**Hand-over after the customer visit: crop-spraying quadcopter**

The customer supplies contract sprayers who treat small, steep or wet plots that a tractor can't enter. They want an agricultural spraying quadcopter drone, delivered as a kit with its drives, tank and spray line, but without batteries. They expect to take 400 a year.

What it has to do:
- Carry 10 L of liquid and spray up to 4 L/min. It is filled in the field from a can, without a funnel, and drained there.
- Fly for 8 minutes from a full tank, landing with a fifth of the charge left.
- Give a total thrust of at least 1.6 times its take-off weight, for gusts on slopes.
- Weigh no more than 30 kg at take-off.
- Stay within 2 m of width across the turning propellers, to work between tree rows.
- Travel in a van locker 800 x 800 mm and 600 mm high, with its propellers on. One person packs it and makes it ready without tools.
- Survive a landing at three times its full weight.
- Live outdoors in rain, dust and spray, from -10 to 40 °C.

What it must take: the customer's own batteries, two 12S packs of 8 Ah (44.4 V) with built-in protection. Side by side they measure 200 x 155 x 85 mm, weigh 4.5 kg together and end in XT90 plugs. They must come out without taking the machine apart.

Money: we should be able to make the kit for about €1,800, bought parts included.

Our side: we are a small machining and assembly shop that buys in castings and mouldings. We can't pay for moulds with unscrewing cores, so nobody should count on moulded threads. Two people assemble, with hand tools and simple jigs.

**Design reasoning**

**A load that empties in flight**

Liquid and batteries weigh 14.5 kg. If I used the whole 30 kg, a thrust ratio of 1.6 would need 118 N from each rotor. I budget 10 kg for the machine instead. At 24.5 kg it weighs 240 N, so a rotor hovers at 60 N, and I size the drives for 112 N.

The packs hold 16 Ah. Keeping a fifth back leaves 12.8 Ah, and 8 minutes then allows 96 A. I put hover at 3,700 W, or 83 A, with 686 mm propellers. Hover power rises as the diameter falls, so 559 mm propellers would draw about 102 A and land after 7.5 minutes. The 686 mm ones stay. With the motors on a 1,400 mm diagonal, neighbours stand 990 mm apart and their tips clear by 304 mm.

The tank could sit ahead of the batteries, which would make both easy to reach. But with its centre 150 mm forward, 10 L puts 14.7 N m on the frame, and the rotors must trim that by 7.4 N each, 12% of hover, changing as the tank empties. So the tank hangs under the middle, and the batteries lie on top of it, below the frame. The filler reaches out ahead of the canopy, where a can gets at it.

**Arms that must disappear into a locker**

With fixed arms the motors alone span 1.07 m. Arms that fold down would fit the width, but from a hinge 307 mm out the pods reach 432 mm down, and the arm's axis is only 426 mm above the ground. So the arms fold sideways, all clockwise, through 131 degrees, until each pod lies beside the next hinge. The motor then stands 292 mm from the centre plane. The outer blade's pivot adds 36 mm and its edge 23 mm, which makes about 0.70 m square with the blades folded along the sides.

The hinge is the hard part. Full thrust bends it with 112 N x 393 mm = 44 N m. If the pivot carried that, its two plastic bushes, 17 mm apart, would see 2.6 kN each, or 54 MPa, pulsing in every flight. Instead a union sleeve, M42 x 2, draws the knuckle's collar against the hinge base. Eight turns by hand free the arm, and a sprung ball clicks into the sleeve's end so that it can't shake loose. Disc springs on the pivot give the friction that holds a folded arm where it is put.

Inboard of the hinge the arm is aluminium tube, 35 x 2.5, because it takes tapped holes. At the dowel holes in the outer clamp the moment is 112 N x 574 mm = 64 N m, and the section left there sees 40 MPa before the holes' stress concentration. With it that is about 100 MPa, against 276 at yield; fatigue is still to be worked out. Outboard I buy carbon tube, 35 x 1.5. It weighs 78 g, where the same tube in aluminium weighs 138 g.

Each arm lies in two split clamps between two plates. The clamps are 42 mm apart, so the outer cap is pulled up with 112 x 616 / 42 = 1.64 kN. Dowels in the outer clamp lock the tube's top and bottom to the clamp's two halves and set its roll, which levels the motor.

The cost aim decides the plates. In 2.5 mm aluminium they weigh about 0.54 kg. Carbon laminate of the same size would save some 0.2 kg, under 1% of take-off mass, for much dearer sheet. I take 6061, cut by laser.

**Thrust, heat and water**

The motors drive directly. At 125 rpm/V, 4,500 rpm takes 36 V plus losses, 38.7 V in all, and I expect 40 V from the packs under that load. Hover needs 2.2 N m of a rated 3. Full thrust needs 3.9 N m, which is for seconds only. I buy stator and magnet ring without a housing, so that our turned base can also close the pod that holds the speed controller. Two 6901 bearings share one bore. The bell is a fan with 18 vanes, which draws air between the coils. Its steel magnet ring is pressed on 0.05 mm tight; at -10 °C the aluminium shrinks away by about 0.027 mm, so retaining compound backs up the fit.

At 1,600 a year the pods and their caps are worth a die-casting tool, which also gives the cooling fins. The blades are moulded in glass-filled nylon, one tool for each hand. I estimate a pull of 1.65 kN at 4,500 rpm. Across the pivot the 10 mm thick eye has 120 mm² and sees 14 MPa; the 6 mm neck, with about 87 mm², sees 19 MPa. What damp nylon bears in the long run at 40 °C must be set against that, and a blade spun beyond 4,500 rpm, before release.

All four drives take 208 A at full thrust. The two battery plugs bear 120 A each for short peaks, so the packs run in parallel into a heavy-copper board. Each arm's two power wires and signal lead run inside the tubes. A rubber seal grips them near the frame, and a long coil in the outer tube holds 60 mm of slack, of which folding takes 48.

**Liquid, and the ground**

The tank is rotationally moulded in HDPE with a 3.6 mm wall; a blow mould is too much tool for 400 a year. As we can't mould threads, the filler and drain necks are turned and spin-welded on. Nineteen brass inserts are set hot into blind bosses, so no screw pierces the wall. From the sump, 10 mm hose leads through a bought 5 L/min diaphragm pump and a flowmeter to one centre nozzle, whose check valve stops dripping. A strainer sits in the filler.

Two loops of 16 x 2 aluminium tube carry the machine, each with a welded crossbar that holds the tank. The loops lean outward, so a landing tries to splay them, and the tank ties them together. At three times the full 25.9 kg a skid takes 381 N, 154 mm outboard of its mount. Less the payload's own 213 N at 59 mm, and over the 143 mm drop to the crossbar, the tie carries about 320 N a side, through two screws.

The canopy is vacuum formed in ASA, which needs only a one-sided tool. Four screws open it. Once the two grommets in its tail are out, the battery plugs slip through their 25 mm holes and it lifts off.

**Putting it together**

The clamps' lower halves, leg mounts and board go on the lower plate first. One loop follows, then the tank with its pump and battery plate, slid in from the open side, then the other loop. Arms are built complete on the bench, laid on their dowels and capped, and the upper plate closes the sandwich. The straps are slipped over the battery plate before it goes on the tank. As the canopy goes on, the battery plugs are threaded through its tail, and split grommets close the holes round their leads. Propellers come last. In service the packs are to be lifted over the low tail stop and slid out once their straps are off and the leads are swung up, and pulling the two plugs isolates everything.

**What the brief gets**

- 10 L: to be tested. I estimate barely more than that, so the first tank gets filled and measured.
- 4 L/min: to be tested through hoses and nozzle; the pump is rated for 5.
- Filling and draining: met, with a 78 mm bore at the filler; the suction hose pulls off its push-in elbow, and the sump cap then unscrews by hand.
- 8 minutes: to be tested; about 8.5 by calculation.
- Thrust: 448 N, 1.76 times the weight by calculation; to be tested.
- Take-off mass: met, at 25.9 kg of the 30. Adding up the parts gives nearer 11.4 kg for the machine than the 10 I budgeted, which would have meant a ratio of 1.86 and 9.2 minutes.
- Width: met, 1.68 m.
- Locker: met, about 0.70 x 0.70 x 0.515 m.
- No tools: not met yet; sleeves and blades move by hand, but a hand can't tighten the sleeves enough (see below).
- Landing: to be tested by dropping, once the legs' bending is worked out at the crossbar welds, which soften the tube.
- Batteries: to be tested, as the way out is tight. There are 204 mm between the stops, and 8.5 mm of headroom under the leg mounts to lift the packs over a stop that stands 6.2 mm high with its screw. If the machine's own 6.3 mm leads came down through the lower plate, just behind the packs, only about 8 mm would be left to press them flat above a lifted pack. That would bend them to an inside radius of about 2 mm, where such cable wants about four times its thickness, 25 mm. So the leads leave through the canopy's tail, in split rubber grommets that keep out the rain. Their undersides are 433 mm up there and the top of a lifted pack is at 391 mm, which leaves 42 mm, and a hand can swing them up. Before release two packs of full size must slide in and out past them. Two hook-and-loop straps, 25 mm wide, hold the packs, one on each side of their middle. Round packs and plate each needs 2 x (155 + 88) = 486 mm, so a length of 600 mm leaves 114 mm to overlap.
- Weather and temperature: to be tested. The parts list must still ask for sealed bearings; controllers are potted and the canopy stands on foam.
- €1,800: not costed. Aluminium plates, the formed canopy, moulded blades and simple tools serve it, but the whole parts list needs quotes for 400 kits.

Some weak spots stay open. The main rail has no fuse, so it relies on the packs' protection. The customer must confirm that this passes 110 A a pack, or the packs need a stronger one, and that it cuts off a short, or each battery lead needs a fuse. A quadcopter can't lose a motor: we must ask whether that will do, or whether they want more rotors. A sleeve tightened by hand lets the joint work at full thrust, and I want that measured. Keeping its faces shut takes about 4.5 kN, or some 30 N m on the sleeve, so it needs a built-in lever or the joint a wider face. One centre nozzle gives a narrow swath; if the customer needs a wider one, it takes a boom.

design.py (build123d, millimetres) builds the pieces and their assembly, and ends with product, the parts list, where each made piece names the folder of its shop programs. Its other words: bodies: what moves as one, the first standing still; joins: how the copies of a body hold; joints: a tree, each at 0 in the pose drawn; stops: copies that meet at the end of a range; followers: pushed along until they touch; cables: drawn only; order: each copy with the way it comes from, and how far; show: about six seconds of the product at work; carries: the load of its use; yearly: how many are made in a year; spec: the ratings, loads, sizes and flows of such a product; drives: what moves each axis; tools: tool points with their payload; balances: it walks, flies, swims or balances; tolerances: datums, sizes and fits that matter, by piece. Part 1 of 4:

FILE: design.py
"""Folding four-rotor crop sprayer, 10 L: frame kit with drives. The nose (filler) points to -x."""

import math
from functools import cache

from build123d import *


UP = (Align.CENTER, Align.CENTER, Align.MIN)
DOWN = (Align.CENTER, Align.CENTER, Align.MAX)
SIDES = (-1, 1)

# ---- Layout. In an arm's own frame x runs outward, y to its left, z up from the tube's axis.
ARM_Z = 426
ARM_ANGLES = (135, 225, 315, 45)  # rotors 1 to 4
ROTOR_HANDS = (1, -1, 1, -1)  # 1 turns anticlockwise from above
ROTOR_R = 700
TUBE_D = 35
GEAR_X = -9  # middle of the landing gear and the tank

# ---- Threads
PITCH = {2.5: 0.45, 3: 0.5, 4: 0.7, 5: 0.8}
CLEAR = {2.5: 2.9, 3: 3.4, 4: 4.5}
CORE = {2.5: 2.05, 3: 2.5, 4: 3.3, 5: 4.2}
SINK_D = 6.8  # countersink for ISO 10642 M3


def sin(degrees):
    return math.sin(math.radians(degrees))


def cos(degrees):
    return math.cos(math.radians(degrees))


def tan(degrees):
    return math.tan(math.radians(degrees))


def polar(radius, degrees):
    return radius * cos(degrees), radius * sin(degrees)


def turned_by(x, y, degrees):
    return x * cos(degrees) - y * sin(degrees), x * sin(degrees) + y * cos(degrees)


def mirrored(half):
    """A whole outline from its corners on the +y side, listed along +x."""
    return [*half, *[(x, -y, *radius) for x, y, *radius in reversed(half) if y]]


def both_sides(half):
    """A whole outline from its corners on the +x side."""
    return [*half, *[(-u, *rest) for u, *rest in reversed(half)]]


def outline(corners, plane=Plane.XY, grow=0):
    """A sketch through corners (u, v) or (u, v, radius), grown all round."""
    points = [corner[:2] for corner in corners]
    clockwise = sum(a[0] * b[1] - a[1] * b[0] for a, b in zip(points, points[1:] + points[:1])) < 0
    with BuildSketch(plane) as sketch:
        Polygon(*(points[::-1] if clockwise else points), align=None)
        for u, v, *radius in corners:
            if radius:
                fillet(sketch.vertices().sort_by_distance((u, v, 0))[0], radius[0])
        if grow:
            offset(amount=grow)
    return sketch.sketch


def spin(corners, mode=Mode.ADD):
    """Revolves the half section (r, z) about z."""
    revolve(outline(corners, Plane.XZ), Axis.Z, mode=mode)


def hole(at, along, d, depth, sink=0):
    return {"at": at, "along": along, "d": d, "depth": depth, **({"countersink": sink} if sink else {})}


def reamed(at, along, d, depth):
    return {**hole(at, along, d, depth), "reamed": True}


def tapped(at, along, size, depth, through=False):
    """A tapped hole with depth of full thread; a blind one is drilled three pitches deeper."""
    return {**hole(at, along, CORE[size], depth + (0 if through else 3 * PITCH[size])), "tap": size, "tap_depth": depth, "through": through}


def drill(holes):
    """Takes the holes out of the part being built, those of one size together."""
    size = lambda h: (h["d"], h["depth"], h.get("tap"), h.get("tap_depth"), h.get("countersink"))
    for d, depth, tap, tap_depth, sink in dict.fromkeys(map(size, holes)):
        with Locations(*[Plane(h["at"], z_dir=h["along"]) for h in holes if size(h) == (d, depth, tap, tap_depth, sink)]):
            Cylinder(d / 2, depth, align=UP, mode=Mode.SUBTRACT)
            if tap:
                Cylinder(tap / 2, tap_depth, align=UP, mode=Mode.SUBTRACT)
            if sink:
                Cone(sink / 2, 0, sink / 2, align=UP, mode=Mode.SUBTRACT)


def threads_of(holes):
    return [thread(False, h["tap"], h["at"], tuple(Vector(h["at"]) + Vector(h["along"]) * h["tap_depth"])) for h in holes if "tap" in h]


def thread(male, d, start, end, pitch=None):
    return {"male": male, "d": d, "pitch": pitch or PITCH[d], "from": list(start), "to": list(end)}


# ======================================================================== Canopy
CANOPY_Z = 406  # its rim
CANOPY_WALL = 2
CANOPY_DRAFT = 3
CANOPY_SHOULDER = 6
CANOPY_SIDE = 115
FRONT_FACE, REAR_FACE = 147, 138  # the corner faces that the arms pass, from the centre
CANOPY_PLAN = [(-143, FRONT_FACE / cos(45) - 143, 16), (121 - FRONT_FACE / cos(45), 121, 12), (-73, 121, 12), (-61, CANOPY_SIDE, 12), (47, CANOPY_SIDE, 12),
               (58, 120, 12), (REAR_FACE / cos(45) - 120, 120, 12), (137, REAR_FACE / cos(45) - 137, 16), (152, 0, 60)]
ROOF_EDGE, ROOF_HALF = 61, 118  # height of the roof at its sides, and how far out that is
ROOF_CREST_X, ROOF_CREST = -25, 92
ROOF_FALL = {-1: (120, 16), 1: (160, 25)}  # toward nose and tail: over this length it falls so far
SPINE_X, SPINE_H, SPINE_HALF = 15, 17, 45
SPINE_LENGTH = {-1: 175, 1: 98}  # from its highest point toward nose and tail
LOBE_X, LOBE_HALF_LENGTH, LOBE_H, LOBE_INNER, LOBE_OUTER, LOBE_FLANK = -16, 112, 6, 45, 108, 16
NOTCH_R = 24
SHELL_SCREW_X, SHELL_SCREW_Z = (-50, 36), 4
LIGHT_HOLE_X, LIGHT_HOLE_Z, LIGHT_HOLE_D = 11, 12, 5
LEAD_HOLE_D = 25  # a battery plug passes
TAIL_TURN = math.degrees(math.atan2(152 - 137, REAR_FACE / cos(45) - 137))  # each half of the tail's face is turned so far outward
LEAD_EXITS = [Location((141.6, side * 34, 30), (0, 0, side * TAIL_TURN)) * Rot(0, 90 - CANOPY_DRAFT, 0) for side in SIDES]  # on the tail's outer face, with z pointing out
ARM_FACES = (FRONT_FACE, FRONT_FACE, REAR_FACE, REAR_FACE)
CANOPY_HOLES = [*[hole((x, side * CANOPY_SIDE, SHELL_SCREW_Z), (0, -side, 0), CLEAR[3], 4) for x in SHELL_SCREW_X for side in SIDES],
                hole((LIGHT_HOLE_X, -CANOPY_SIDE, LIGHT_HOLE_Z), (0, 1, 0), LIGHT_HOLE_D, 4)]


def ease(t):
    t = min(max(t, 0), 1)
    return t * t * (3 - 2 * t)


def roof_height(x, y):
    """The crowned roof, with a spine along its middle and a lens-shaped lobe on each side."""
    y = abs(y)
    run, fall = ROOF_FALL[1 if x > ROOF_CREST_X else -1]
    crown = ROOF_EDGE + (ROOF_CREST - ROOF_EDGE - fall * ((x - ROOF_CREST_X) / run) ** 2) * (1 - (y / ROOF_HALF) ** 2)
    along = abs(x - SPINE_X) / SPINE_LENGTH[1 if x > SPINE_X else -1]
    spine = SPINE_H * ease(1.05 * (1 - along**2)) * ease((SPINE_HALF * (1 - 0.25 * along**2) - y) / (0.75 * SPINE_HALF))
    rim = LOBE_OUTER - (LOBE_OUTER - LOBE_INNER - LOBE_FLANK) * ((x - LOBE_X) / LOBE_HALF_LENGTH) ** 4
    return crown + spine + LOBE_H * ease((y - LOBE_INNER) / LOBE_FLANK) * ease((rim - y) / LOBE_FLANK)


def roof_section(x, inset):
    points = []
    for y in range(-126, 127, 6):
        slope = math.hypot((roof_height(x + 9, y) - roof_height(x - 9, y)) / 18, (roof_height(x, y + 4) - roof_height(x, y - 4)) / 8)
        points.append(Vector(x, y, roof_height(x, y) - inset * math.hypot(1, slope)))
    first, last = points[0], points[-1]
    floor = Wire.make_polygon([last, (x, last.Y, -40), (x, first.Y, -40), first], close=False)
    return Face(Wire([Edge.make_spline(points, parameters=list(range(len(points)))), *floor.edges()]))


@cache
def canopy_body(inset=0, skirt=0):
    """The solid under the canopy's outer face, or under its inner one; skirt carries it on below the rim."""
    with BuildPart() as body:
        foot = outline(mirrored(CANOPY_PLAN), Plane.XY.offset(-skirt), skirt * tan(CANOPY_DRAFT) - inset)
        extrude(foot, amount=skirt + 120, dir=(0, 0, 1), taper=CANOPY_DRAFT)
        loft([roof_section(x, inset) for x in range(-156, 157, 12)], mode=Mode.INTERSECT)
        fillet(body.faces().sort_by(SortBy.AREA).filter_by(GeomType.BSPLINE)[-1].edges(), CANOPY_SHOULDER - inset)
    return body.part


def notch_sketch(radius, plane):
    """An arch about the arm's axis, open downward."""
    with BuildSketch(plane) as arch:
        with Locations((0, -NOTCH_R)):
            SlotCenterToCenter(2 * NOTCH_R, 2 * radius, rotation=90)
    return arch.sketch


@cache
def make_canopy():
    with BuildPart() as canopy:
        add(canopy_body())
        add(canopy_body(CANOPY_WALL, 1), mode=Mode.SUBTRACT)
        for angle, face in zip(ARM_ANGLES, ARM_FACES):
            across = Plane((*polar(face - 12, angle), ARM_Z - CANOPY_Z), x_dir=polar(1, angle + 90), z_dir=polar(1, angle))
            extrude(notch_sketch(NOTCH_R, across), amount=16, mode=Mode.SUBTRACT)
        drill(CANOPY_HOLES)
        with Locations(*LEAD_EXITS):
            Cylinder(LEAD_HOLE_D / 2, 12, mode=Mode.SUBTRACT)
    return canopy.part


# ======================================================================== Tank (drawn where it hangs)
TANK_WALL = 3.6
TANK_ROUND = 8  # its edges; the sizes below are those of the core that this radius is laid round
TANK_TOP, TANK_KEEL = 294, 164
TANK_LEVELS = [  # z, nose x, tail x, half width, length of the corner cuts at nose and tail
    (TANK_KEEL + TANK_ROUND, -166, 136, 55, 28, 28),  # underside
    (186, -167, 149, 135, 28, 28),
    (244, -167, 149, 135, 28, 28),
    (TANK_TOP - TANK_ROUND, -150, 126, 90, 20, 20)]
NECK_X, NECK_R, NECK_TOP, NECK_BACK = -206, 59, 309, -120
NECK_CHIN = [(-285, 297), (-170, 182)]  # the line of its sloping underside
TANK_BLEND = 6
SPOUT_D, SPOUT_TOP, SPOUT_PITCH, SPOUT_BORE = 90, 334, 4, 78
SUMP_X, SUMP_R, SUMP_Z = -95, 32, 146
DRAIN_D, DRAIN_Z, DRAIN_PITCH, DRAIN_BORE = 40, 126, 2, 30
FILLER_OPENING, DRAIN_OPENING = 86, 36  # the threaded necks are spin-welded into these
CLAMP_X = [GEAR_X - 55, GEAR_X + 55]
LEDGE_Z, POCKET_W, POCKET_Y, POCKET_LEAN, POCKET_ROUND = 241, 33, 118, 23, 6
TANK_FLUTE_Y, TANK_FLUTE_W = 139, 29  # the shallow flutes below the ledges
SHELF_Z, SHELF_X, SHELF_Y, SHELF_LEAN = 278, 108, 58, 45  # the steps in the tail's upper corners
INSERT_SIZE, INSERT_HEAD = {3: (6, 7), 4: (7, 10)}, 3  # M3 and M4: diameter and depth of the core, and how far the insert's head stands proud
TAB_SCREW_Y = 126
CLIP_X = (-106, 110)
STRAP_BAR_X, STRAP_BAR_Y = (-27, 8), -82
BED_INSERTS = [(-95, -61), (27, -61), (-95, 61), (-34, 61), (27, 61)]  # under the battery plate
PUMP_X, PUMP_FEET = 76, (40, 32)
NOZZLE_X, NOZZLE_FEET = -159, 18
STOP_INSERTS, BAR_INSERTS = [(x, 0) for x in CLIP_X], [(x, STRAP_BAR_Y) for x in STRAP_BAR_X]
LEDGE_INSERTS = [(x, side * TAB_SCREW_Y) for side in SIDES for x in CLAMP_X]
PUMP_INSERTS = [(PUMP_X + a * PUMP_FEET[0], b * PUMP_FEET[1]) for a in SIDES for b in SIDES]
NOZZLE_INSERTS = [(NOZZLE_X, side * NOZZLE_FEET) for side in SIDES]
INSERTS = {3: [Plane((*at, TANK_TOP)) for at in BED_INSERTS + BAR_INSERTS],  # by thread: each one's place on the wall, with z pointing out
           4: [*[Plane((*at, TANK_TOP)) for at in STOP_INSERTS], *[Plane((*at, LEDGE_Z)) for at in LEDGE_INSERTS], *[-Plane((*at, TANK_KEEL)) for at in PUMP_INSERTS + NOZZLE_INSERTS]]}
FILLER_HOLE, DRAIN_HOLE = hole((NECK_X, 0, NECK_TOP), (0, 0, -1), FILLER_OPENING, 6), hole((SUMP_X, 0, SUMP_Z), (0, 0, 1), DRAIN_OPENING, 6)


def tank_hull(inset):
    with BuildPart() as hull:
        ConvexPolyhedron([(*at, z) for z, nose, tail, half, a, b in TANK_LEVELS for at in mirrored([(nose, half - a / 2), (nose + a, half), (tail - b, half), (tail, half - b / 2)])])
        offset(amount=TANK_ROUND - inset, kind=Kind.ARC)
    return hull.part


def tank_neck(inset):
    (x0, z0), (x1, z1) = NECK_CHIN
    with BuildPart() as neck:
        with BuildSketch(Plane.XY.offset(z1)):
            with Locations((NECK_X, 0)):
                Circle(NECK_R - inset)
                Rectangle(NECK_BACK - NECK_X - inset, 2 * (NECK_R - inset), align=(Align.MIN, Align.CENTER))
        extrude(amount=NECK_TOP - z1)
        side = outline([(x0, NECK_TOP), (x0, z0), (x1, z1), (NECK_BACK + 9, z1), (NECK_BACK + 9, NECK_TOP)], Plane.XZ, -inset)
        extrude(side, amount=2 * NECK_R, both=True, mode=Mode.INTERSECT)
        fillet(neck.edges().filter_by(lambda e: not (e.geom_type == GeomType.LINE and abs(e.center().X - NECK_X) < 0.01)), TANK_ROUND - inset)
    return neck.part


def tank_dent(plan, z0, z1, lean, side, inset):
    """A block with round edges that dents one side of the tank. plan gives the corners of its core from how far it has leant in, which it does by lean from z0 to z1."""
    with BuildPart() as dent:
        ConvexPolyhedron([(x, side * y, z) for z in (z0, z1) for x, y in plan((z - z0) * tan(lean))])
        offset(amount=POCKET_ROUND + inset, kind=Kind.ARC)
    return dent.part


def tank_pocket(inset):
    """A leaning scoop in the right shoulder, with a level ledge for a clamp."""
    with BuildPart() as pocket:
        with BuildSketch(Plane((0, POCKET_Y, LEDGE_Z), x_dir=(1, 0, 0), z_dir=(0, -sin(POCKET_LEAN), cos(POCKET_LEAN)))):
            with Locations((0, POCKET_W / 2 + 25)):
                SlotCenterToCenter(50, POCKET_W + 2 * inset, rotation=90)
        extrude(amount=80, both=True)
        split(bisect_by=Plane.XY.offset(LEDGE_Z - inset))
        fillet(pocket.faces().sort_by(Axis.Z)[0].edges(), POCKET_ROUND + inset)
    return pocket.part


def tank_sump(inset):
    with BuildPart() as sump:
        with BuildSketch(Plane.XZ):
            add(outline(both_sides([(SUMP_R + 16, TANK_KEEL + 14), (SUMP_R, SUMP_Z, TANK_ROUND)]), grow=-inset))
            split(bisect_by=Plane.YZ)
        revolve(axis=Axis.Z)
    return sump.part


def insert_boss(size, inset):
    """The core pin for an insert, or the wall that grows over it."""
    d, depth = INSERT_SIZE[size]
    with BuildPart() as boss:
        spin([(0, 1), (d / 2 + inset, 1), (d / 2 + inset, -depth - inset, 1 + inset), (0, -depth - inset)])
    return boss.part


@cache
def tank_body(inset=0):
    """The solid inside the tank's outer face, or inside its inner one."""
    r, clear, above = POCKET_ROUND, 190, TANK_TOP + 12
    flute_half = TANK_FLUTE_W / 2 - r
    flute = lambda lean: both_sides([(flute_half, TANK_FLUTE_Y + r), (flute_half, clear)])
    shelf = lambda lean: [(SHELF_X + r - lean, SHELF_Y + r - lean / 2), (clear, SHELF_Y + r - lean / 2), (clear, clear), (SHELF_X + r - lean, clear)]
    with BuildPart() as body:
        add(tank_hull(inset))
        add(tank_neck(inset))
        fillet(body.edges(Select.NEW), TANK_BLEND + inset)
        with Locations((SUMP_X, 0)):
            add(tank_sump(inset))
        fillet(body.edges(Select.NEW), TANK_BLEND + inset)
        with Locations(*[(x, 0) for x in CLAMP_X]):
            for side in SIDES:
                add(tank_dent(flute, TANK_KEEL - r, LEDGE_Z + 2 * r, 0, side, inset), mode=Mode.SUBTRACT)
                add(tank_pocket(inset), rotation=(0, 0, 90 - 90 * side), mode=Mode.SUBTRACT)
                fillet(body.edges(Select.NEW), TANK_BLEND - inset)
        for side in SIDES:
            add(tank_dent(shelf, SHELF_Z + r, above, SHELF_LEAN, side, inset), mode=Mode.SUBTRACT)
            fillet(body.edges(Select.NEW), TANK_BLEND - inset)
        for size, places in INSERTS.items():
            with Locations(*places):
                add(insert_boss(size, inset), mode=Mode.SUBTRACT)
    return body.part


@cache
def make_tank():
    with BuildPart() as tank:
        add(tank_body())
        add(tank_body(TANK_WALL), mode=Mode.SUBTRACT)
        drill([FILLER_HOLE, DRAIN_HOLE])
    return tank.part


# ======================================================================== Blades (origin at the pivot)
BLADE_PIVOT = 36
BLADE_ROOT_R, BLADE_ROOT_T, BLADE_BORE = 10.6, 10, 9.2  # the eye carries the blade's whole pull, so it is thicker than the neck that runs into it
BLADE_BLEND = 1.5  # between neck and eye
BLADE_CORE_R, BLADE_CORE_W, BLADE_CORE_DEPTH, BLADE_CORE_ANGLE = 7.8, 2.6, 3.2, 30  # pockets in both faces core out the eye where the neck joins it
BLADE_GATE_X = 0.15 - BLADE_ROOT_R  # a flat for the gate
BLADE_EDGE = 0.85  # thickness of the trailing edge
BLADE_CONING = 4  # rise of the tip
BLADE_ROWS = [  # from the pivot, leading edge, trailing edge, pitch angle, thickness, camber; 12% thick, so that damp nylon flutters only above 5,900 rpm
    (4, 8.5, -9.2, 0, 6, 0), (14, 10, -10, 1, 6, 0), (29, 13, -16, 11, 6, 0.5), (49, 18, -21, 18, 5.6, 1.3), (69, 21, -23, 19.5, 5.3, 1.8), (104, 22, -20, 17, 4.9, 2),
    (154, 22, -16, 14, 4.4, 1.9), (204, 22, -11.5, 12, 3.8, 1.7), (254, 21.5, -6, 11, 3, 1.3), (284, 19, -2.5, 10, 2.3, 0.9), (307, 13, 0, 9, 1.5, 0.4)]


def blade_point(row, t, face):
    """A point of the aerofoil: t runs from 0 at the leading edge to 1 at the trailing one; face is 1 above, -1 below, 0 on the mean line."""
    x, lead, trail, pitch, thick, camber = row
    y = lead + (trail - lead) * t
    half = (thick - BLADE_EDGE * 0.6) * 1.3 * math.sqrt(max(t, 0)) * (1 - t) + BLADE_EDGE / 2 * math.sqrt(max(t, 0))
    return Vector(x, y, BLADE_CONING * (x / BLADE_ROWS[-1][0]) ** 2 + y * tan(pitch) + 4 * camber * t * (1 - t) + face * half)


def blade_section(row):
    steps = [(k / 7) ** 2 for k in range(8)]
    points = [*[blade_point(row, t, 1) for t in reversed(steps)], *[blade_point(row, t, -1) for t in steps[1:]]]
    return Face(Wire([Edge.make_spline(points, parameters=list(range(len(points)))), Edge.make_line(points[-1], points[0])]))


@cache
def make_blade_ccw():
    with BuildPart() as blade:
        loft([blade_section(row) for row in BLADE_ROWS])
        spin([(0, -BLADE_ROOT_T / 2), (BLADE_ROOT_R - 0.2, -BLADE_ROOT_T / 2), (BLADE_ROOT_R, 0), (BLADE_ROOT_R - 0.2, BLADE_ROOT_T / 2), (0, BLADE_ROOT_T / 2)])
        fillet(blade.edges(Select.NEW), BLADE_BLEND)
        split(bisect_by=Plane.YZ.offset(BLADE_GATE_X))
        for side in SIDES:
            with BuildSketch(Plane((0, 0, side * BLADE_ROOT_T / 2), x_dir=(1, 0, 0), z_dir=(0, 0, -side))):
                SlotArc(Edge.make_circle(BLADE_CORE_R, start_angle=-BLADE_CORE_ANGLE, end_angle=BLADE_CORE_ANGLE), BLADE_CORE_W)
            extrude(amount=BLADE_CORE_DEPTH, taper=5, mode=Mode.SUBTRACT)
        Cylinder(BLADE_BORE / 2, 2 * BLADE_ROOT_T, mode=Mode.SUBTRACT)
    return blade.part


@cache
def make_blade_cw():
    with BuildPart() as blade:
        add(make_blade_ccw())
        mirror(about=Plane.XZ, mode=Mode.REPLACE)
    return blade.part


# ======================================================================== Centre frame
DECK_Z, LOWER_T, UPPER_T = 404, 2.5, 2.5
LOWER_Z = DECK_Z - LOWER_T
CLAMP_H = ARM_Z - DECK_Z  # from the tube's axis to either plate
UPPER_Z = ARM_Z + CLAMP_H
CLAMP_R, CLAMP_T, CLAMP_HALF, CLAMP_GAP = (84, 126), 8, 26, 0.5
CLAMP_SCREW_Y, CLAMP_EAR, CAP_TOP_HALF, CAP_SCREW_Y = 22, 12, 16.5, 13
DOWEL_D, DOWEL_L = 4, 8  # in the outer clamp's saddle and cap: they set the root tube's roll and reach, and carry its moment into the plates
BRACKET_L, BRACKET_W, BRACKET_H, BRACKET_SCREW = 20, 8, 12, 6.5
BRACKET_Y = 108.4
SEAL_W, SEAL_T = 7, 3  # the canopy's rim squeezes it by a third
BOARD_POSTS = [(a * 20, b * 49) for a in SIDES for b in SIDES]
GLAND_AT, GLAND_HOLE_D = (8, 93), 20.2  # gland M20 for the pump's and the flowmeter's leads, beside the battery's way
UPPER_PLAN = [(-100, 62, 10), (-108, 79, 4), (-79, 108, 4), (-59, 88, 12), (59, 88, 12), (79, 108, 4), (108, 79, 4), (88, 59, 12)]
UPPER_WINDOW = [(-62, 38, 8), (-38, 62, 8), (38, 62, 8), (62, 38, 8)]
ARM_GROMMET_T, ARM_GROMMET_SQUEEZE = 6, 0.7

# ---- Landing gear. A loop is drawn upright, with its skid on the x axis.
LEG_D, LEG_WALL, LEG_BEND = 16, 2, 38
LOOP_H, LOOP_SKID, LOOP_SPLAY, LOOP_LEAN, LOOP_END = 402.5, 237, 15.6, 22.5, 61  # LOOP_SKID: half length, to the corner of the centre lines
LOOP_TOP = LOOP_SKID - LOOP_H * tan(LOOP_SPLAY)
TRACK, FOOT_R = 500, 15
CROSSBAR_H, CROSSBAR_COPE = 248, 3  # its horns end so far short of the legs' axes
CROSSBAR_HALF = LOOP_SKID - CROSSBAR_H * tan(LOOP_SPLAY)
STUB_Y, STUB_Z = TRACK / 2 - LOOP_H * sin(LOOP_LEAN), FOOT_R + LOOP_H * cos(LOOP_LEAN)
CROSSBAR_Y, CROSSBAR_Z = TRACK / 2 - CROSSBAR_H * sin(LOOP_LEAN), FOOT_R + CROSSBAR_H * cos(LOOP_LEAN)
MOUNT_X, MOUNT_L, MOUNT_T, MOUNT_HALF = 77, 30, 11, 14
MOUNT_TOP, MOUNT_FLANGE, MOUNT_FLANGE_T = LOWER_Z - STUB_Z, 32, 8
MOUNT_SCREWS, MOUNT_BOLT = [(a * 10.5, b * 10.7) for a in SIDES for b in SIDES], (7, 26)
FOOT_X, FOOT_L, FOOT_END_R, FOOT_GROOVE_X, FOOT_SCREW_Z, FOOT_SEAT = 117, 34, 13.5, 6, 11.3, 4
TAB_W, TAB_T, TAB_HALF, TAB_END = 14, 5, 13.5, 33.5
TAB_Z = LEDGE_Z + INSERT_HEAD - CROSSBAR_Z
TAB_SCREWS = [(a * 3.8, b * 10.5) for a in SIDES for b in SIDES]
TAB_BODY_T, TAB_CAP_EAR = 10.5, 5

SADDLE_POINTS = [turned_by(r, side * CLAMP_SCREW_Y, angle) for angle in ARM_ANGLES for r in CLAMP_R for side in SIDES]
CAP_POINTS = [turned_by(r, side * CAP_SCREW_Y, angle) for angle in ARM_ANGLES for r in CLAMP_R for side in SIDES]
BRACKET_POINTS = [(x + a * BRACKET_SCREW, side * BRACKET_Y) for side in SIDES for x in SHELL_SCREW_X for a in SIDES]
MOUNT_POINTS = [(GEAR_X + end * MOUNT_X + a * MOUNT_BOLT[0], side * (STUB_Y - MOUNT_BOLT[1])) for side in SIDES for end in SIDES for a in SIDES]
LOWER_HOLES = [hole((*at, 0), (0, 0, 1), CLEAR[3], LOWER_T, SINK_D) for at in SADDLE_POINTS + BRACKET_POINTS + BOARD_POSTS]
UPPER_HOLES = [hole((*at, UPPER_T), (0, 0, -1), CLEAR[3], UPPER_T, SINK_D) for at in CAP_POINTS]


def lower_plate_sketch():
    with BuildSketch() as plan:
        add(outline(mirrored(CANOPY_PLAN)))
        with Locations(GLAND_AT):
            Circle(GLAND_HOLE_D / 2, mode=Mode.SUBTRACT)
        with Locations(*MOUNT_POINTS):
            Circle(CLEAR[4] / 2, mode=Mode.SUBTRACT)
    return plan.sketch


@cache
def make_lower_plate():
    with BuildPart() as plate:
        extrude(lower_plate_sketch(), amount=LOWER_T)
        drill(LOWER_HOLES)
    return plate.part


def upper_plate_sketch():
    with BuildSketch() as plan:
        add(outline(mirrored(UPPER_PLAN)))
        add(outline(mirrored(UPPER_WINDOW)), mode=Mode.SUBTRACT)
    return plan.sketch


@cache
def make_upper_plate():
    with BuildPart() as plate:
        extrude(upper_plate_sketch(), amount=UPPER_T)
        drill(UPPER_HOLES)
    return plate.part


def canopy_seal_sketch():
    with BuildSketch() as ring:
        add(outline(mirrored(CANOPY_PLAN)))
        add(outline(mirrored(CANOPY_PLAN), grow=-SEAL_W), mode=Mode.SUBTRACT)
        with Locations(*[(x, side * BRACKET_Y) for x in SHELL_SCREW_X for side in SIDES]):
            Rectangle(BRACKET_L + 1, BRACKET_W + 0.2, mode=Mode.SUBTRACT)
    return ring.sketch


@cache
def make_canopy_seal():
    with BuildPart() as seal:
        extrude(canopy_seal_sketch(), amount=SEAL_T)
    return seal.part


def half_clamp(corners, bore):
    """Half of a split clamp, seen along the tube: the outline (y, z) less the tube."""
    with BuildSketch(Plane.YZ) as section:
        add(outline(corners))
        Circle(bore / 2, mode=Mode.SUBTRACT)
    return section.sketch


def saddle_sketch():
    return half_clamp(both_sides([(CLAMP_HALF, -CLAMP_GAP), (CLAMP_HALF, -CLAMP_H, 1)]), TUBE_D)


def clamp_cap_sketch():
    return half_clamp(both_sides([(CLAMP_HALF, CLAMP_GAP), (CLAMP_HALF, CLAMP_EAR), (CAP_TOP_HALF, CLAMP_EAR, 2.4), (CAP_TOP_HALF, CLAMP_H, 1)]), TUBE_D)


DOWEL_HOLES = {side: reamed((0, 0, side * CLAMP_H), (0, 0, -side), DOWEL_D, DOWEL_L) for side in SIDES}
SADDLE_HOLES = [*[tapped((0, side * CLAMP_SCREW_Y, -CLAMP_GAP), (0, 0, -1), 3, CLAMP_H - CLAMP_GAP, through=True) for side in SIDES], DOWEL_HOLES[-1]]
CLAMP_CAP_HOLES = [*[hole((0, side * CLAMP_SCREW_Y, CLAMP_EAR), (0, 0, -1), CLEAR[3], CLAMP_EAR) for side in SIDES],
                   *[tapped((0, side * CAP_SCREW_Y, CLAMP_H), (0, 0, -1), 3, 6.5) for side in SIDES], DOWEL_HOLES[1]]


@cache
def make_clamp_saddle():
    with BuildPart() as saddle:
        extrude(saddle_sketch(), amount=CLAMP_T / 2, both=True)
        drill(SADDLE_HOLES)
    return saddle.part


@cache
def make_clamp_cap():
    with BuildPart() as cap:
        extrude(clamp_cap_sketch(), amount=CLAMP_T / 2, both=True)
        drill(CLAMP_CAP_HOLES)
    return cap.part


BRACKET_HOLES = [*[tapped((a * BRACKET_SCREW, 0, 0), (0, 0, 1), 3, BRACKET_H, through=True) for a in SIDES],
                 tapped((0, BRACKET_W / 2, BRACKET_H / 2), (0, -1, 0), 3, BRACKET_W, through=True)]


@cache
def make_shell_bracket():
    with BuildPart() as bracket:
        Box(BRACKET_L, BRACKET_W, BRACKET_H, align=UP)
        drill(BRACKET_HOLES)
    return bracket.part


def arm_grommet_sketch():
    """Fills the canopy's notch round the tube; y points up."""
    with BuildSketch() as plan:
        add(notch_sketch(NOTCH_R + ARM_GROMMET_SQUEEZE, Plane.XY))
        split(bisect_by=Plane((0, CANOPY_Z - ARM_Z, 0), z_dir=(0, 1, 0)))
        Circle(TUBE_D / 2 - 0.5, mode=Mode.SUBTRACT)
    return plan.sketch


@cache
def make_arm_grommet():
    with BuildPart() as grommet:
        extrude(arm_grommet_sketch(), amount=ARM_GROMMET_T)
    return grommet.part


# ======================================================================== Landing gear
@cache
def make_landing_loop():
    corners = [(-LOOP_END, LOOP_H), (-LOOP_TOP, LOOP_H), (-LOOP_SKID, 0), (LOOP_SKID, 0), (LOOP_TOP, LOOP_H), (LOOP_END, LOOP_H)]
    with BuildPart() as loop:
        with BuildLine(Plane.XZ) as path:
            FilletPolyline(*corners, radius=LEG_BEND)
        with BuildSketch(Plane((-LOOP_END, 0, LOOP_H), z_dir=(-1, 0, 0))):
            Circle(LEG_D / 2)
            Circle(LEG_D / 2 - LEG_WALL, mode=Mode.SUBTRACT)
        sweep(path=path.line)
    return loop.part


CROSSBAR_HOLES = [*[hole((end * (CROSSBAR_HALF - 12 * sin(LOOP_SPLAY)), 0, 12 * cos(LOOP_SPLAY)), (end * sin(LOOP_SPLAY), 0, -cos(LOOP_SPLAY)), LEG_D, 26) for end in SIDES],
                  hole((0, 0, -LEG_D / 2), (0, 0, 1), 3, 3)]  # the copes, and a vent for welding


@cache
def make_crossbar():
    end = CROSSBAR_HALF - CROSSBAR_COPE
    with BuildPart() as bar:
        with BuildSketch(Plane.YZ):
            Circle(LEG_D / 2)
            Circle(LEG_D / 2 - LEG_WALL, mode=Mode.SUBTRACT)
        extrude(amount=CROSSBAR_HALF + 5, both=True)
        extrude(outline(both_sides([(end + 10 * tan(LOOP_SPLAY), -10), (end - 10 * tan(LOOP_SPLAY), 10)]), Plane.XZ), amount=LEG_D, both=True, mode=Mode.INTERSECT)
        drill(CROSSBAR_HOLES)
    return bar.part


def leg_mount_sketch():
    """y runs from the tube's axis toward the middle of the body."""
    return half_clamp([(CLAMP_GAP, MOUNT_TOP), (MOUNT_FLANGE, MOUNT_TOP), (MOUNT_FLANGE, MOUNT_TOP - MOUNT_FLANGE_T, 1), (MOUNT_T + 1, MOUNT_TOP - MOUNT_FLANGE_T, 4),
                       (MOUNT_T + 1, -MOUNT_HALF, 1), (CLAMP_GAP, -MOUNT_HALF)], LEG_D)


def leg_cap_sketch():
    return half_clamp([(-CLAMP_GAP, MOUNT_HALF - 0.2), (-MOUNT_T, MOUNT_HALF - 0.2, 0.5), (-MOUNT_T, 0.2 - MOUNT_HALF, 0.5), (-CLAMP_GAP, 0.2 - MOUNT_HALF)], LEG_D)


MOUNT_HOLES = [*[tapped((x, CLAMP_GAP, z), (0, 1, 0), 3, 10 if z > 0 else MOUNT_T + 1 - CLAMP_GAP, through=z < 0) for x, z in MOUNT_SCREWS],
               *[tapped((a * MOUNT_BOLT[0], MOUNT_BOLT[1], MOUNT_TOP), (0, 0, -1), 4, MOUNT_FLANGE_T, through=True) for a in SIDES]]
LEG_CAP_HOLES = [hole((x, -MOUNT_T, z), (0, 1, 0), CLEAR[3], MOUNT_T) for x, z in MOUNT_SCREWS]


@cache
def make_leg_mount():
    with BuildPart() as mount:
        extrude(leg_mount_sketch(), amount=MOUNT_L / 2, both=True)
        drill(MOUNT_HOLES)
    return mount.part


@cache
def make_leg_cap():
    with BuildPart() as cap:
        extrude(leg_cap_sketch(), amount=MOUNT_L / 2, both=True)
        drill(LEG_CAP_HOLES)
    return cap.part


@cache
def make_foot_half():
    """Half of a grooved barrel, on the -y side of the tube."""
    half = [(FOOT_L / 2, LEG_D / 2), (FOOT_L / 2, FOOT_END_R, 2), (FOOT_GROOVE_X + 1, FOOT_R), (FOOT_GROOVE_X, FOOT_R - 1.2), (FOOT_GROOVE_X - 1, FOOT_R)]
    with BuildPart() as foot:
        revolve(outline(both_sides(half)), Axis.X)
        split(bisect_by=Plane((0, -CLAMP_GAP, 0), z_dir=(0, -1, 0)))
        with Locations(*[Plane((0, -FOOT_SEAT, side * FOOT_SCREW_Z), z_dir=(0, -1, 0)) for side in SIDES]):
            Cylinder(1.6, 2 * FOOT_SEAT, mode=Mode.SUBTRACT)
        with BuildSketch(Plane((0, -FOOT_SEAT, 0), x_dir=(1, 0, 0), z_dir=(0, -1, 0))):  # notches for the screws' heads and nuts
            with Locations(*[(0, side * (FOOT_SCREW_Z + 3.2)) for side in SIDES]):
                SlotCenterToCenter(6, 6.6, rotation=90)
        extrude(amount=FOOT_R, mode=Mode.SUBTRACT)
    return foot.part


def tank_clamp_sketch():
    """y runs from the crossbar's axis toward the tank."""
    return half_clamp([(CLAMP_GAP, TAB_HALF), (TAB_BODY_T, TAB_HALF, 2), (TAB_BODY_T, TAB_Z + TAB_T, 3.2), (TAB_END, TAB_Z + TAB_T, 1), (TAB_END, TAB_Z), (TAB_BODY_T, TAB_Z, 3.2),
                       (TAB_BODY_T, -TAB_HALF, 2), (CLAMP_GAP, -TAB_HALF)], LEG_D)


def tank_cap_sketch():
    with BuildSketch(Plane.YZ) as section:
        Circle(TAB_BODY_T)
        Rectangle(2 * TAB_CAP_EAR + 4, 2 * TAB_HALF)
        split(bisect_by=Plane((-CLAMP_GAP, 0, 0), z_dir=(-1, 0, 0)))
        Circle(LEG_D / 2, mode=Mode.SUBTRACT)
    return section.sketch


TAB_HOLES = [*[tapped((x, CLAMP_GAP, z), (0, 1, 0), 2.5, TAB_BODY_T - CLAMP_GAP, through=True) for x, z in TAB_SCREWS],
             hole((0, CROSSBAR_Y - TAB_SCREW_Y, TAB_Z + TAB_T), (0, 0, -1), CLEAR[4], TAB_T)]
TANK_CAP_HOLES = [hole((x, -TAB_CAP_EAR - 2, z), (0, 1, 0), CLEAR[2.5], TAB_CAP_EAR + 2) for x, z in TAB_SCREWS]


@cache
def make_tank_clamp():
    with BuildPart() as clamp:
        extrude(tank_clamp_sketch(), amount=TAB_W / 2, both=True)
        drill(TAB_HOLES)
    return clamp.part


@cache
def make_tank_clamp_cap():
    with BuildPart() as cap:
        extrude(tank_cap_sketch(), amount=TAB_W / 2, both=True)
        drill(TANK_CAP_HOLES)
    return cap.part


# ======================================================================== Tank fittings
GASKET_T, GASKET_SQUEEZE = 2, 0.3
STRAINER_T, STRAINER_SEAT = 1, (81, 1.2)  # its flange lies sunk in the neck, so that the gasket seals on the rim
FILLER_WALL, FILLER_SIDE, FILLER_H, FILLER_RIBS, FILLER_RIB, VENT_D = 3, 2.6, 22, 8, (13, 0.9), 6
FILLER_RIM, FILLER_LEDGE, FILLER_RELIEF, FILLER_THREAD_END, FILLER_STOCK, FILLER_BEAD = FILLER_WALL - FILLER_H, 1.4, 7.4, 17.5, 2.3, (1.2, 2)
NECK_FLANGE, NECK_FLANGE_T, NECK_PILOT = 5, 3, 3
FILLER_NECK, DRAIN_NECK = (SPOUT_D, FILLER_OPENING, SPOUT_TOP - NECK_TOP, SPOUT_BORE, STRAINER_SEAT), (DRAIN_D, DRAIN_OPENING, SUMP_Z - DRAIN_Z, DRAIN_BORE, None)
FILLER_Z = SPOUT_TOP + GASKET_T - GASKET_SQUEEZE  # inside of its top
SUMP_CAP_D, SUMP_CAP_FLOOR, SUMP_CAP_DEPTH, SUMP_CAP_RELIEF = 50, 7, 15, 4
SUMP_FLUTES, SUMP_FLUTE_D, SUMP_FLUTE_DEPTH, SUMP_FLUTE_L = 10, 10, 2.2, 15  # for the fingers
SUMP_FLUTE_R = (SUMP_CAP_D + SUMP_FLUTE_D) / 2 - SUMP_FLUTE_DEPTH
SUMP_CAP_Z = DRAIN_Z - GASKET_T + GASKET_SQUEEZE
PORT_D, PORT_PITCH = 13.16, 1.337  # G1/4
TRAY_Z, TRAY_T, TRAY_HALF = TANK_TOP + INSERT_HEAD, 3, 72  # the straps pass under it
TRAY_PLAN = [(-112, TRAY_HALF, 2), (86, TRAY_HALF, 2), (97, 86, 1), (101, 84, 1), (88, 40, 8), (104, 20, 3), (117, 20, 3)]
TRAY_SLOT, TRAY_SLOT_X, TRAY_SLOT_Y, TRAY_SLOT_PITCH, TRAY_SLOTS = (44, 3.5), -81, 27, 19, 8
STRAP_X, STRAP_W, STRAP_T = (sum(STRAP_BAR_X) / 2, 44.5), 25, 2  # on both sides of the packs' middle; the first passes through the strap bar
CLIP_SIZE = (12, 36, 4)
STRAP_BAR_T, STRAP_BAR_FOOT, STRAP_BAR_REACH, STRAP_BAR_W = 3, 9, 8, 6  # it lies beside the plate, and level with it
PUMP_PLATE_T = 2
PUMP_PLATE_Z = TANK_KEEL - INSERT_HEAD - PUMP_PLATE_T
PUMP_PLATE_PLAN = [(26, -41, 6), (126, -41, 6), (126, 41, 6), (52, 41, 10), (-14, 96, 6), (-62, 96, 6), (-62, 72, 6), (-24, 72, 10), (26, 26, 10)]
PUMP_PLATE_WINDOW = [(48, -22, 6), (106, -22, 6), (106, 22, 6), (48, 22, 6)]
METER_AT, METER_FEET = (-38, 84), 14
METER_POINTS = [(METER_AT[0] + a * METER_FEET, METER_AT[1]) for a in SIDES]


def neck_outside(d, opening, height):
    """A neck from its mouth to its pilot; z = 0 is the face that is welded to the tank."""
    return [(d / 2 - 1, height), (d / 2, height - 1), (d / 2, NECK_FLANGE_T), (d / 2 + NECK_FLANGE, NECK_FLANGE_T), (d / 2 + NECK_FLANGE, 0), (opening / 2 - 0.1, 0), (opening / 2 - 0.1, -NECK_PILOT)]


def neck_mouth(height, bore, seat):
    """The bore's upper end, with a seat (diameter, depth) or without."""
    return [(seat[0] / 2, height), (seat[0] / 2, height - seat[1]), (bore / 2, height - seat[1])] if seat else [(bore / 2, height)]


def welded_neck(d, opening, height, bore, seat):
    with BuildPart() as neck:
        spin([*neck_mouth(height, bore, seat)[::-1], *neck_outside(d, opening, height), (bore / 2, -NECK_PILOT)])
    return neck.part


@cache
def make_filler_neck():
    return welded_neck(*FILLER_NECK)


@cache
def make_drain_neck():
    return welded_neck(*DRAIN_NECK)


@cache
def filler_cap_moulding():
    """z = 0 is the inside of its top."""
    inner, outer = SPOUT_D / 2 - FILLER_STOCK, SPOUT_D / 2 + FILLER_SIDE
    with BuildPart() as cap:
        spin([(VENT_D / 2, 0), (inner, 0, 0.6), (inner - FILLER_RIM * tan(0.6), FILLER_RIM), (outer + FILLER_BEAD[0] + 0.1, FILLER_RIM), (outer + FILLER_BEAD[0], FILLER_RIM + FILLER_BEAD[1]),
              (outer + 0.25, FILLER_RIM + FILLER_BEAD[1]), (outer, FILLER_WALL, 2.5), (VENT_D / 2, FILLER_WALL)])
        with BuildSketch(Plane.XY.offset(FILLER_RIM)):  # grips
            with PolarLocations(outer + FILLER_RIB[1] / 2 - 0.5, FILLER_RIBS):
                RectangleRounded(FILLER_RIB[1] + 1.6, FILLER_RIB[0], 1.2)
        extrude(amount=FILLER_H - 3, taper=1.5)
    return cap.part


@cache
def make_filler_cap():
    relief = SPOUT_D / 2 + 0.15  # thread and relief are turned after moulding
    with BuildPart() as cap:
        add(filler_cap_moulding())
        spin([(0, -FILLER_LEDGE), (relief, -FILLER_LEDGE), (relief, -FILLER_RELIEF), (SPOUT_D / 2, -FILLER_RELIEF), (SPOUT_D / 2, 0.15 - FILLER_THREAD_END), (relief, -FILLER_THREAD_END),
              (relief, FILLER_RIM), (0, FILLER_RIM)], Mode.SUBTRACT)
    return cap.part


def gasket(outer, inner):
    with BuildPart() as ring:
        Cylinder(outer / 2, GASKET_T, align=UP)
        Cylinder(inner / 2, GASKET_T, align=UP, mode=Mode.SUBTRACT)
    return ring.part


FILLER_GASKET, SUMP_GASKET = (SPOUT_D - 2 * FILLER_STOCK + 0.8, SPOUT_BORE - 2), (DRAIN_D - 0.5, DRAIN_BORE - 1)


@cache
def make_filler_gasket():
    return gasket(*FILLER_GASKET)


@cache
def make_sump_gasket():
    return gasket(*SUMP_GASKET)


@cache
def make_sump_cap():
    """z = 0 is the inside of its floor."""
    relief = DRAIN_D / 2 + 0.25
    with BuildPart() as cap:
        spin([(PORT_D / 2, 0), (relief, 0), (relief, SUMP_CAP_RELIEF), (DRAIN_D / 2, SUMP_CAP_RELIEF), (DRAIN_D / 2, SUMP_CAP_DEPTH), (SUMP_CAP_D / 2, SUMP_CAP_DEPTH),
              (SUMP_CAP_D / 2, 1 - SUMP_CAP_FLOOR), (SUMP_CAP_D / 2 - 1, -SUMP_CAP_FLOOR), (PORT_D / 2, -SUMP_CAP_FLOOR)])
        with Locations((0, 0, -SUMP_CAP_FLOOR)):
            with PolarLocations(SUMP_FLUTE_R, SUMP_FLUTES):
                Cylinder(SUMP_FLUTE_D / 2, SUMP_FLUTE_L, align=UP, mode=Mode.SUBTRACT)
    return cap.part


def battery_plate_sketch():
    with BuildSketch() as plan:
        add(outline(mirrored(TRAY_PLAN)))
        for side in SIDES:
            with Locations(*[(TRAY_SLOT_X + k * TRAY_SLOT_PITCH, side * TRAY_SLOT_Y) for k in range(TRAY_SLOTS)]):
                SlotOverall(*TRAY_SLOT, rotation=-45 * side, mode=Mode.SUBTRACT)
    return plan.sketch


TRAY_HOLES = [*[hole((*at, TRAY_T), (0, 0, -1), CLEAR[4], TRAY_T) for at in STOP_INSERTS], *[hole((*at, TRAY_T), (0, 0, -1), CLEAR[3], TRAY_T, SINK_D) for at in BED_INSERTS]]


@cache
def make_battery_plate():
    with BuildPart() as plate:
        extrude(battery_plate_sketch(), amount=TRAY_T)
        drill(TRAY_HOLES)
    return plate.part


def battery_stop_sketch():
    with BuildSketch() as plan:
        RectangleRounded(*CLIP_SIZE[:2], 3)
        Circle(CLEAR[4] / 2, mode=Mode.SUBTRACT)
    return plan.sketch


@cache
def make_battery_stop():
    with BuildPart() as stop:
        extrude(battery_stop_sketch(), amount=CLIP_SIZE[2])
    return stop.part


def strap_bar_sketch():
    half, foot, inner = (STRAP_BAR_X[1] - STRAP_BAR_X[0]) / 2, STRAP_BAR_FOOT / 2, -TRAY_HALF - STRAP_BAR_Y - 0.5
    with BuildSketch() as plan:
        add(outline(both_sides([(half - foot, STRAP_BAR_W - STRAP_BAR_REACH, 1.5), (half - foot, inner, 1.5), (half + foot, inner, 1.5), (half + foot, -STRAP_BAR_REACH, 3)])))
        with Locations((-half, 0), (half, 0)):
            Circle(CLEAR[3] / 2, mode=Mode.SUBTRACT)
    return plan.sketch


@cache
def make_strap_bar():
    with BuildPart() as bar:
        extrude(strap_bar_sketch(), amount=STRAP_BAR_T)
    return bar.part


@cache
def make_battery_strap():
    """Drawn closed on the empty plate; z = 0 lies on the tank."""
    inside = 2 * (TRAY_HALF + 1)
    with BuildPart() as strap:
        Box(STRAP_W, inside + 2 * STRAP_T, INSERT_HEAD + TRAY_T + STRAP_T, align=UP)
        with Locations((0, 0, STRAP_T)):
            Box(2 * STRAP_W, inside, INSERT_HEAD + TRAY_T - STRAP_T, align=UP, mode=Mode.SUBTRACT)
    return strap.part


def pump_plate_sketch():
    with BuildSketch() as plan:
        add(outline(PUMP_PLATE_PLAN))
        add(outline(PUMP_PLATE_WINDOW), mode=Mode.SUBTRACT)
        with Locations(*PUMP_INSERTS):
            Circle(CLEAR[4] / 2, mode=Mode.SUBTRACT)
        with Locations(*METER_POINTS):
            Circle(CLEAR[3] / 2, mode=Mode.SUBTRACT)
    return plan.sketch


@cache
def make_pump_plate():
    with BuildPart() as plate:
        extrude(pump_plate_sketch(), amount=PUMP_PLATE_T)
    return plate.part


# ======================================================================== Arms (in the arm's frame)
# The sleeve is a union nut: it screws onto the base's nose and draws the knuckle's collar against it, so that the pivot carries no flight load.
ROOT_START, ROOT_END, ROOT_WALL = 78, 295, 2.5
PIVOT_X, PIVOT_Y, PIVOT_D, EAR_R = 307, -28, 6, 8
FLANGE_X, FLANGE_END, FLANGE_R = PIVOT_X - EAR_R, PIVOT_X + EAR_R, 22
SOCKET_X, SOCKET_D, SOCKET_BORE = 248, 40, TUBE_D + 0.1
JOINT_X, NOSE_D, NOSE_PITCH, NOSE_BORE, NOSE_RELIEF = 331, 42, 2, 29, (39, 3)  # JOINT_X: the faces that meet when the arm is open
WAY_D, WAY_CHAMFER = 22, 1.5  # the harness's way on each side of the joint
KNUCKLE_HALF, PIVOT_BUSH = 11.5, (8, 8, 12, 1)  # the bushes' outside, length, flange and its thickness
FORK_OUT, FORK_LOW, FORK_HIGH, FORK_FLOOR = 20, -KNUCKLE_HALF - PIVOT_BUSH[3], KNUCKLE_HALF + PIVOT_BUSH[3] + 0.4, -19.5
SLOT_X, SLOT_Y, SLOT_ROUND, SLOT_LEAD = 303, -7, 5.5, 1  # the knuckle's web and the harness swing out of the nose here
PROFILE_STOCK = 0.4  # on extruded faces that are milled
EAR_POCKETS, EAR_POCKET, EAR_POCKET_Y = (-4.5, 0, 4.5), (10, 3, 1.5), -14.5
FOLD = 131  # the pod then lies beside the next hinge
HEEL_R = 10.5
HEEL_ANGLE = 90 + FOLD + math.degrees(math.acos((FORK_FLOOR - PIVOT_Y) / HEEL_R))  # the heel meets the fork's floor at the end of the fold
WEB_Y, WEB_SLOPE = -13, 30
SEAM_Z, SEAM_W, SEAM_DEPTH, SEAM_END_D = 4, 0.8, 0.5, 12
COLLAR_D, COLLAR_END, SPIGOT_D, SPIGOT_BORE, SPIGOT_END = 39.6, 336, 31.8, 25, 399  # the spigot is bonded into the carbon tube
# Four disc springs, two by two, press the knuckle's bushes with 1.3 kN: 2 N m of friction keep a folded arm where it is put
PIVOT_SPRING, PIVOT_SPRING_TRAVEL = (12.5, 6.2, 0.7, 1), 0.225  # DIN 2093 A: outside, inside, thickness, free height
PIVOT_SHOULDER, PIVOT_SEAT_Z, PIVOT_COLLAR_D = 35, FORK_LOW - 1.5, 13
PIVOT_HEAD_Z, PIVOT_COLLAR_Z = PIVOT_SEAT_Z + PIVOT_SHOULDER, -FORK_LOW
PIVOT_COLLAR_SIZE = (PIVOT_COLLAR_D - 0.06, 6.1, PIVOT_HEAD_Z - PIVOT_COLLAR_Z - 2 * (PIVOT_SPRING[2] + PIVOT_SPRING[3] - PIVOT_SPRING_TRAVEL))
FLAT_Y, PAD_Y, PAD_HALF = 17, 19, 18
CATCH_X, CATCH_T, CATCH_SCREW_Z, CATCH_SEAT = (302, 316), 9, 14.5, 14.2
CATCH_MIDDLE = sum(CATCH_X) / 2
SLEEVE_X, SLEEVE_END, SLEEVE_D, SLEEVE_BORE, SLEEVE_RELIEF = 317, 375, 47, TUBE_D + 0.4, 4
SLEEVE_HOLLOW_X, SLEEVE_HOLLOW_D = (341, 371), 40.5
SLEEVE_FLUTES, FLUTE_W, FLUTE_DEPTH, SLEEVE_TAPER_X, SLEEVE_END_D = 30, 2, 0.7, 352, 43
SLEEVE_GROOVE_X, SLEEVE_GROOVE_W, SLEEVE_GROOVE_DEPTH = (334, 339, 344, 349), 1.1, 0.5
DETENT_R, DETENT_D, DETENT_GAP = 22.25, 2.2, 0.3  # the catch's sprung ball clicks into a dimple between each two flutes, so the sleeve can't shake loose
SLEEVE_TURNS = 8  # the thread lets go after 7, and the sleeve slides on to the tube's screw
SOCKET_SCREW_X, CLOCKING_X = (261, 287), 274
ARM_END, ARM_WALL = 660, 1.5

TUBE_SCREW_X, TUBE_SCREW_HOLE = (SLEEVE_END + SLEEVE_TURNS * NOSE_PITCH + 2.85, 636), 3.1  # from below they key the carbon tube to knuckle and pod
HARNESS_D, HARNESS_SEAL_T, SLIT_W = 9.5, 4, 0.4
HARNESS_SEAL_X = CLAMP_R[1] + DOWEL_D  # outboard of the dowels' holes, which open under the canopy
SOCKET_WAYS = [(0, 0, 1), (0, 1, 0), (0, -1, 0)]


def radial(x, way, radius):
    return (x, way[1] * radius, way[2] * radius), tuple(-v for v in way)


SOCKET_POINTS = [*[(x, way) for x in SOCKET_SCREW_X for way in SOCKET_WAYS], (CLOCKING_X, SOCKET_WAYS[0])]
ROOT_HOLES = [*[tapped(*radial(x, way, TUBE_D / 2), 3, 4, through=True) for x, way in SOCKET_POINTS], *[hole(*radial(CLAMP_R[1], (0, 0, side), TUBE_D / 2), DOWEL_D + 0.1, 4) for side in SIDES]]
SOCKET_HOLES = [hole(*radial(x, way, SOCKET_D / 2), CLEAR[3], 4) for x, way in SOCKET_POINTS]
CATCH_TAPS = [tapped((CATCH_MIDDLE, FLAT_Y, side * CATCH_SCREW_Z), (0, -1, 0), 3, 6) for side in SIDES]
PIVOT_HOLES = [hole((PIVOT_X, PIVOT_Y, FORK_OUT), (0, 0, -1), PIVOT_COLLAR_D, FORK_OUT), hole((PIVOT_X, PIVOT_Y, 0), (0, 0, -1), PIVOT_D, -PIVOT_SEAT_Z),
               tapped((PIVOT_X, PIVOT_Y, -FORK_OUT), (0, 0, 1), 5, FORK_OUT + PIVOT_SEAT_Z, through=True)]
CATCH_HOLES = [*[hole((CATCH_MIDDLE, FLAT_Y + CATCH_T, side * CATCH_SCREW_Z), (0, -1, 0), CLEAR[3], CATCH_T) for side in SIDES],
               tapped((CATCH_X[0], DETENT_R, 0), (1, 0, 0), 5, CATCH_X[1] - CATCH_X[0], through=True)]
SPIGOT_HOLE = tapped(*radial(TUBE_SCREW_X[0], (0, 0, -1), SPIGOT_D / 2), 3, 4.5, through=True)
ARM_TUBE_HOLES = [hole(*radial(x, (0, 0, -1), TUBE_D / 2), TUBE_SCREW_HOLE, 3) for x in TUBE_SCREW_X]


def turn_about_x(corners, mode=Mode.ADD):
    """Revolves the half section (x, r) about the arm's axis."""
    revolve(outline(corners), Axis.X, mode=mode)


def about_axis(profile):
    """Closes a turned profile (x, r) along the axis."""
    return [(profile[0][0], 0), *profile, (profile[-1][0], 0)]


@cache
def make_root_tube():
    with BuildPart() as tube:
        turn_about_x([(ROOT_START, TUBE_D / 2), (ROOT_END, TUBE_D / 2), (ROOT_END, TUBE_D / 2 - ROOT_WALL), (ROOT_START, TUBE_D / 2 - ROOT_WALL)])
        drill(ROOT_HOLES)
    return tube.part


def slit_ring_sketch(d):
    """A rubber ring that is laid round the harness once this has been threaded with its plugs on."""
    with BuildSketch() as plan:
        Circle(d / 2)
        Circle(HARNESS_D / 2, mode=Mode.SUBTRACT)
        Rectangle(d, SLIT_W, align=(Align.MIN, Align.CENTER), mode=Mode.SUBTRACT)
    return plan.sketch


def harness_seal_sketch():
    """Shuts the root tube, and grips the harness so that folding doesn't pull on its plugs."""
    return slit_ring_sketch(TUBE_D - 2 * ROOT_WALL + 1.2)


@cache
def make_harness_seal():
    with BuildPart() as seal:
        extrude(harness_seal_sketch(), amount=HARNESS_SEAL_T)
    return seal.part


def hinge_base_sketch(stock=0):
    """The extruded section: a disc with the fork on its right and the catch's pad on its left."""
    with BuildSketch(Plane.YZ) as section:
        Circle(FLANGE_R)
        add(outline([(PIVOT_Y - EAR_R, -FORK_OUT), (0, -FORK_OUT), (0, -PAD_HALF), (PAD_Y, -PAD_HALF, 1), (PAD_Y, PAD_HALF, 1), (0, PAD_HALF), (0, FORK_OUT), (PIVOT_Y - EAR_R, FORK_OUT)]))
        with Locations((FORK_FLOOR - stock, FORK_LOW + stock)):
            Rectangle(20, FORK_HIGH - FORK_LOW - 2 * stock, align=(Align.MAX, Align.MIN), mode=Mode.SUBTRACT)
    return section.sketch


FORK_STEPS = [(FLANGE_X - SLOT_ROUND, FORK_FLOOR), (SLOT_X, SLOT_Y)]  # where the fork's floor and the nose's slot begin, and their depths


def fork_sketch(x, y):
    """Seen from the fork's side; its mouth is flared to lead the knuckle in."""
    side = lambda z, way: [(x, z, SLOT_ROUND), (JOINT_X - SLOT_LEAD, z), (JOINT_X + SLOT_LEAD, z + 2 * way * SLOT_LEAD)]
    return outline([*side(FORK_LOW, -1), *side(FORK_HIGH, 1)[::-1]], Plane.XZ.offset(-y))


SOCKET_OUTSIDE = [(SOCKET_X, SOCKET_D / 2 - 0.6), (SOCKET_X + 0.6, SOCKET_D / 2), (FLANGE_X, SOCKET_D / 2)]
SOCKET_INSIDE = [(SOCKET_X, SOCKET_BORE / 2 + 0.5), (SOCKET_X + 0.5, SOCKET_BORE / 2), (ROOT_END, SOCKET_BORE / 2), (ROOT_END, WAY_D / 2 + WAY_CHAMFER), (ROOT_END + WAY_CHAMFER, WAY_D / 2)]
NOSE_OUTSIDE = [(JOINT_X, NOSE_D / 2 - 1.2), (JOINT_X - 1.2, NOSE_D / 2), (FLANGE_END + NOSE_RELIEF[1], NOSE_D / 2), (FLANGE_END + NOSE_RELIEF[1], NOSE_RELIEF[0] / 2), (FLANGE_END, NOSE_RELIEF[0] / 2)]
NOSE_INSIDE = [(JOINT_X, NOSE_BORE / 2 + 0.8), (JOINT_X - 0.8, NOSE_BORE / 2), (FLANGE_X, NOSE_BORE / 2), (FLANGE_X, WAY_D / 2 + WAY_CHAMFER), (FLANGE_X - WAY_CHAMFER, WAY_D / 2)]


@cache
def make_hinge_base():
    with BuildPart() as base:
        extrude(hinge_base_sketch().moved(Location((FLANGE_X, 0, 0))), amount=FLANGE_END - FLANGE_X)
        with BuildSketch():  # the ears are round about the pivot
            with Locations((PIVOT_X, PIVOT_Y + 30)):
                SlotCenterToCenter(60, 2 * EAR_R, rotation=90)
        extrude(amount=FLANGE_R + 1, both=True, mode=Mode.INTERSECT)
        turn_about_x(about_axis(SOCKET_OUTSIDE))
        turn_about_x(about_axis(NOSE_OUTSIDE))
        turn_about_x(about_axis([*SOCKET_INSIDE, *NOSE_INSIDE[::-1]]), Mode.SUBTRACT)
        for step in FORK_STEPS:
            extrude(fork_sketch(*step), amount=FLANGE_R, dir=(0, -1, 0), mode=Mode.SUBTRACT)
        with Locations((CATCH_X[0], FLAT_Y, 0)):
            Box(CATCH_SEAT, 10, 50, align=(Align.MIN, Align.MIN, Align.CENTER), mode=Mode.SUBTRACT)
        with BuildSketch(Plane.XY.offset(FORK_OUT - EAR_POCKET[2])):
            with Locations(*[(PIVOT_X + x, EAR_POCKET_Y) for x in EAR_POCKETS]):
                SlotOverall(*EAR_POCKET[:2], rotation=90)
        extrude(amount=5, mode=Mode.SUBTRACT)
        drill([*SOCKET_HOLES, *CATCH_TAPS, *PIVOT_HOLES])
    return base.part


def knuckle_section():
    """The extruded section: a disc with the lug's bar on its right."""
    with BuildSketch(Plane.YZ) as section:
        Circle(COLLAR_D / 2 + PROFILE_STOCK)
        Rectangle(HEEL_R - PIVOT_Y, 2 * (KNUCKLE_HALF + PROFILE_STOCK), align=(Align.MAX, Align.CENTER))
    return section.sketch


def lug_sketch():
    """From above, about the pivot: the eye with its heel."""
    spread = math.degrees(math.acos(EAR_R / HEEL_R))
    with BuildSketch() as plan:
        Circle(EAR_R)
        add(outline([(0, 0), polar(EAR_R, HEEL_ANGLE - spread), polar(HEEL_R, HEEL_ANGLE), polar(EAR_R, HEEL_ANGLE + spread)]))
    return plan.sketch


WEB_START = polar(EAR_R, 90 + WEB_SLOPE)
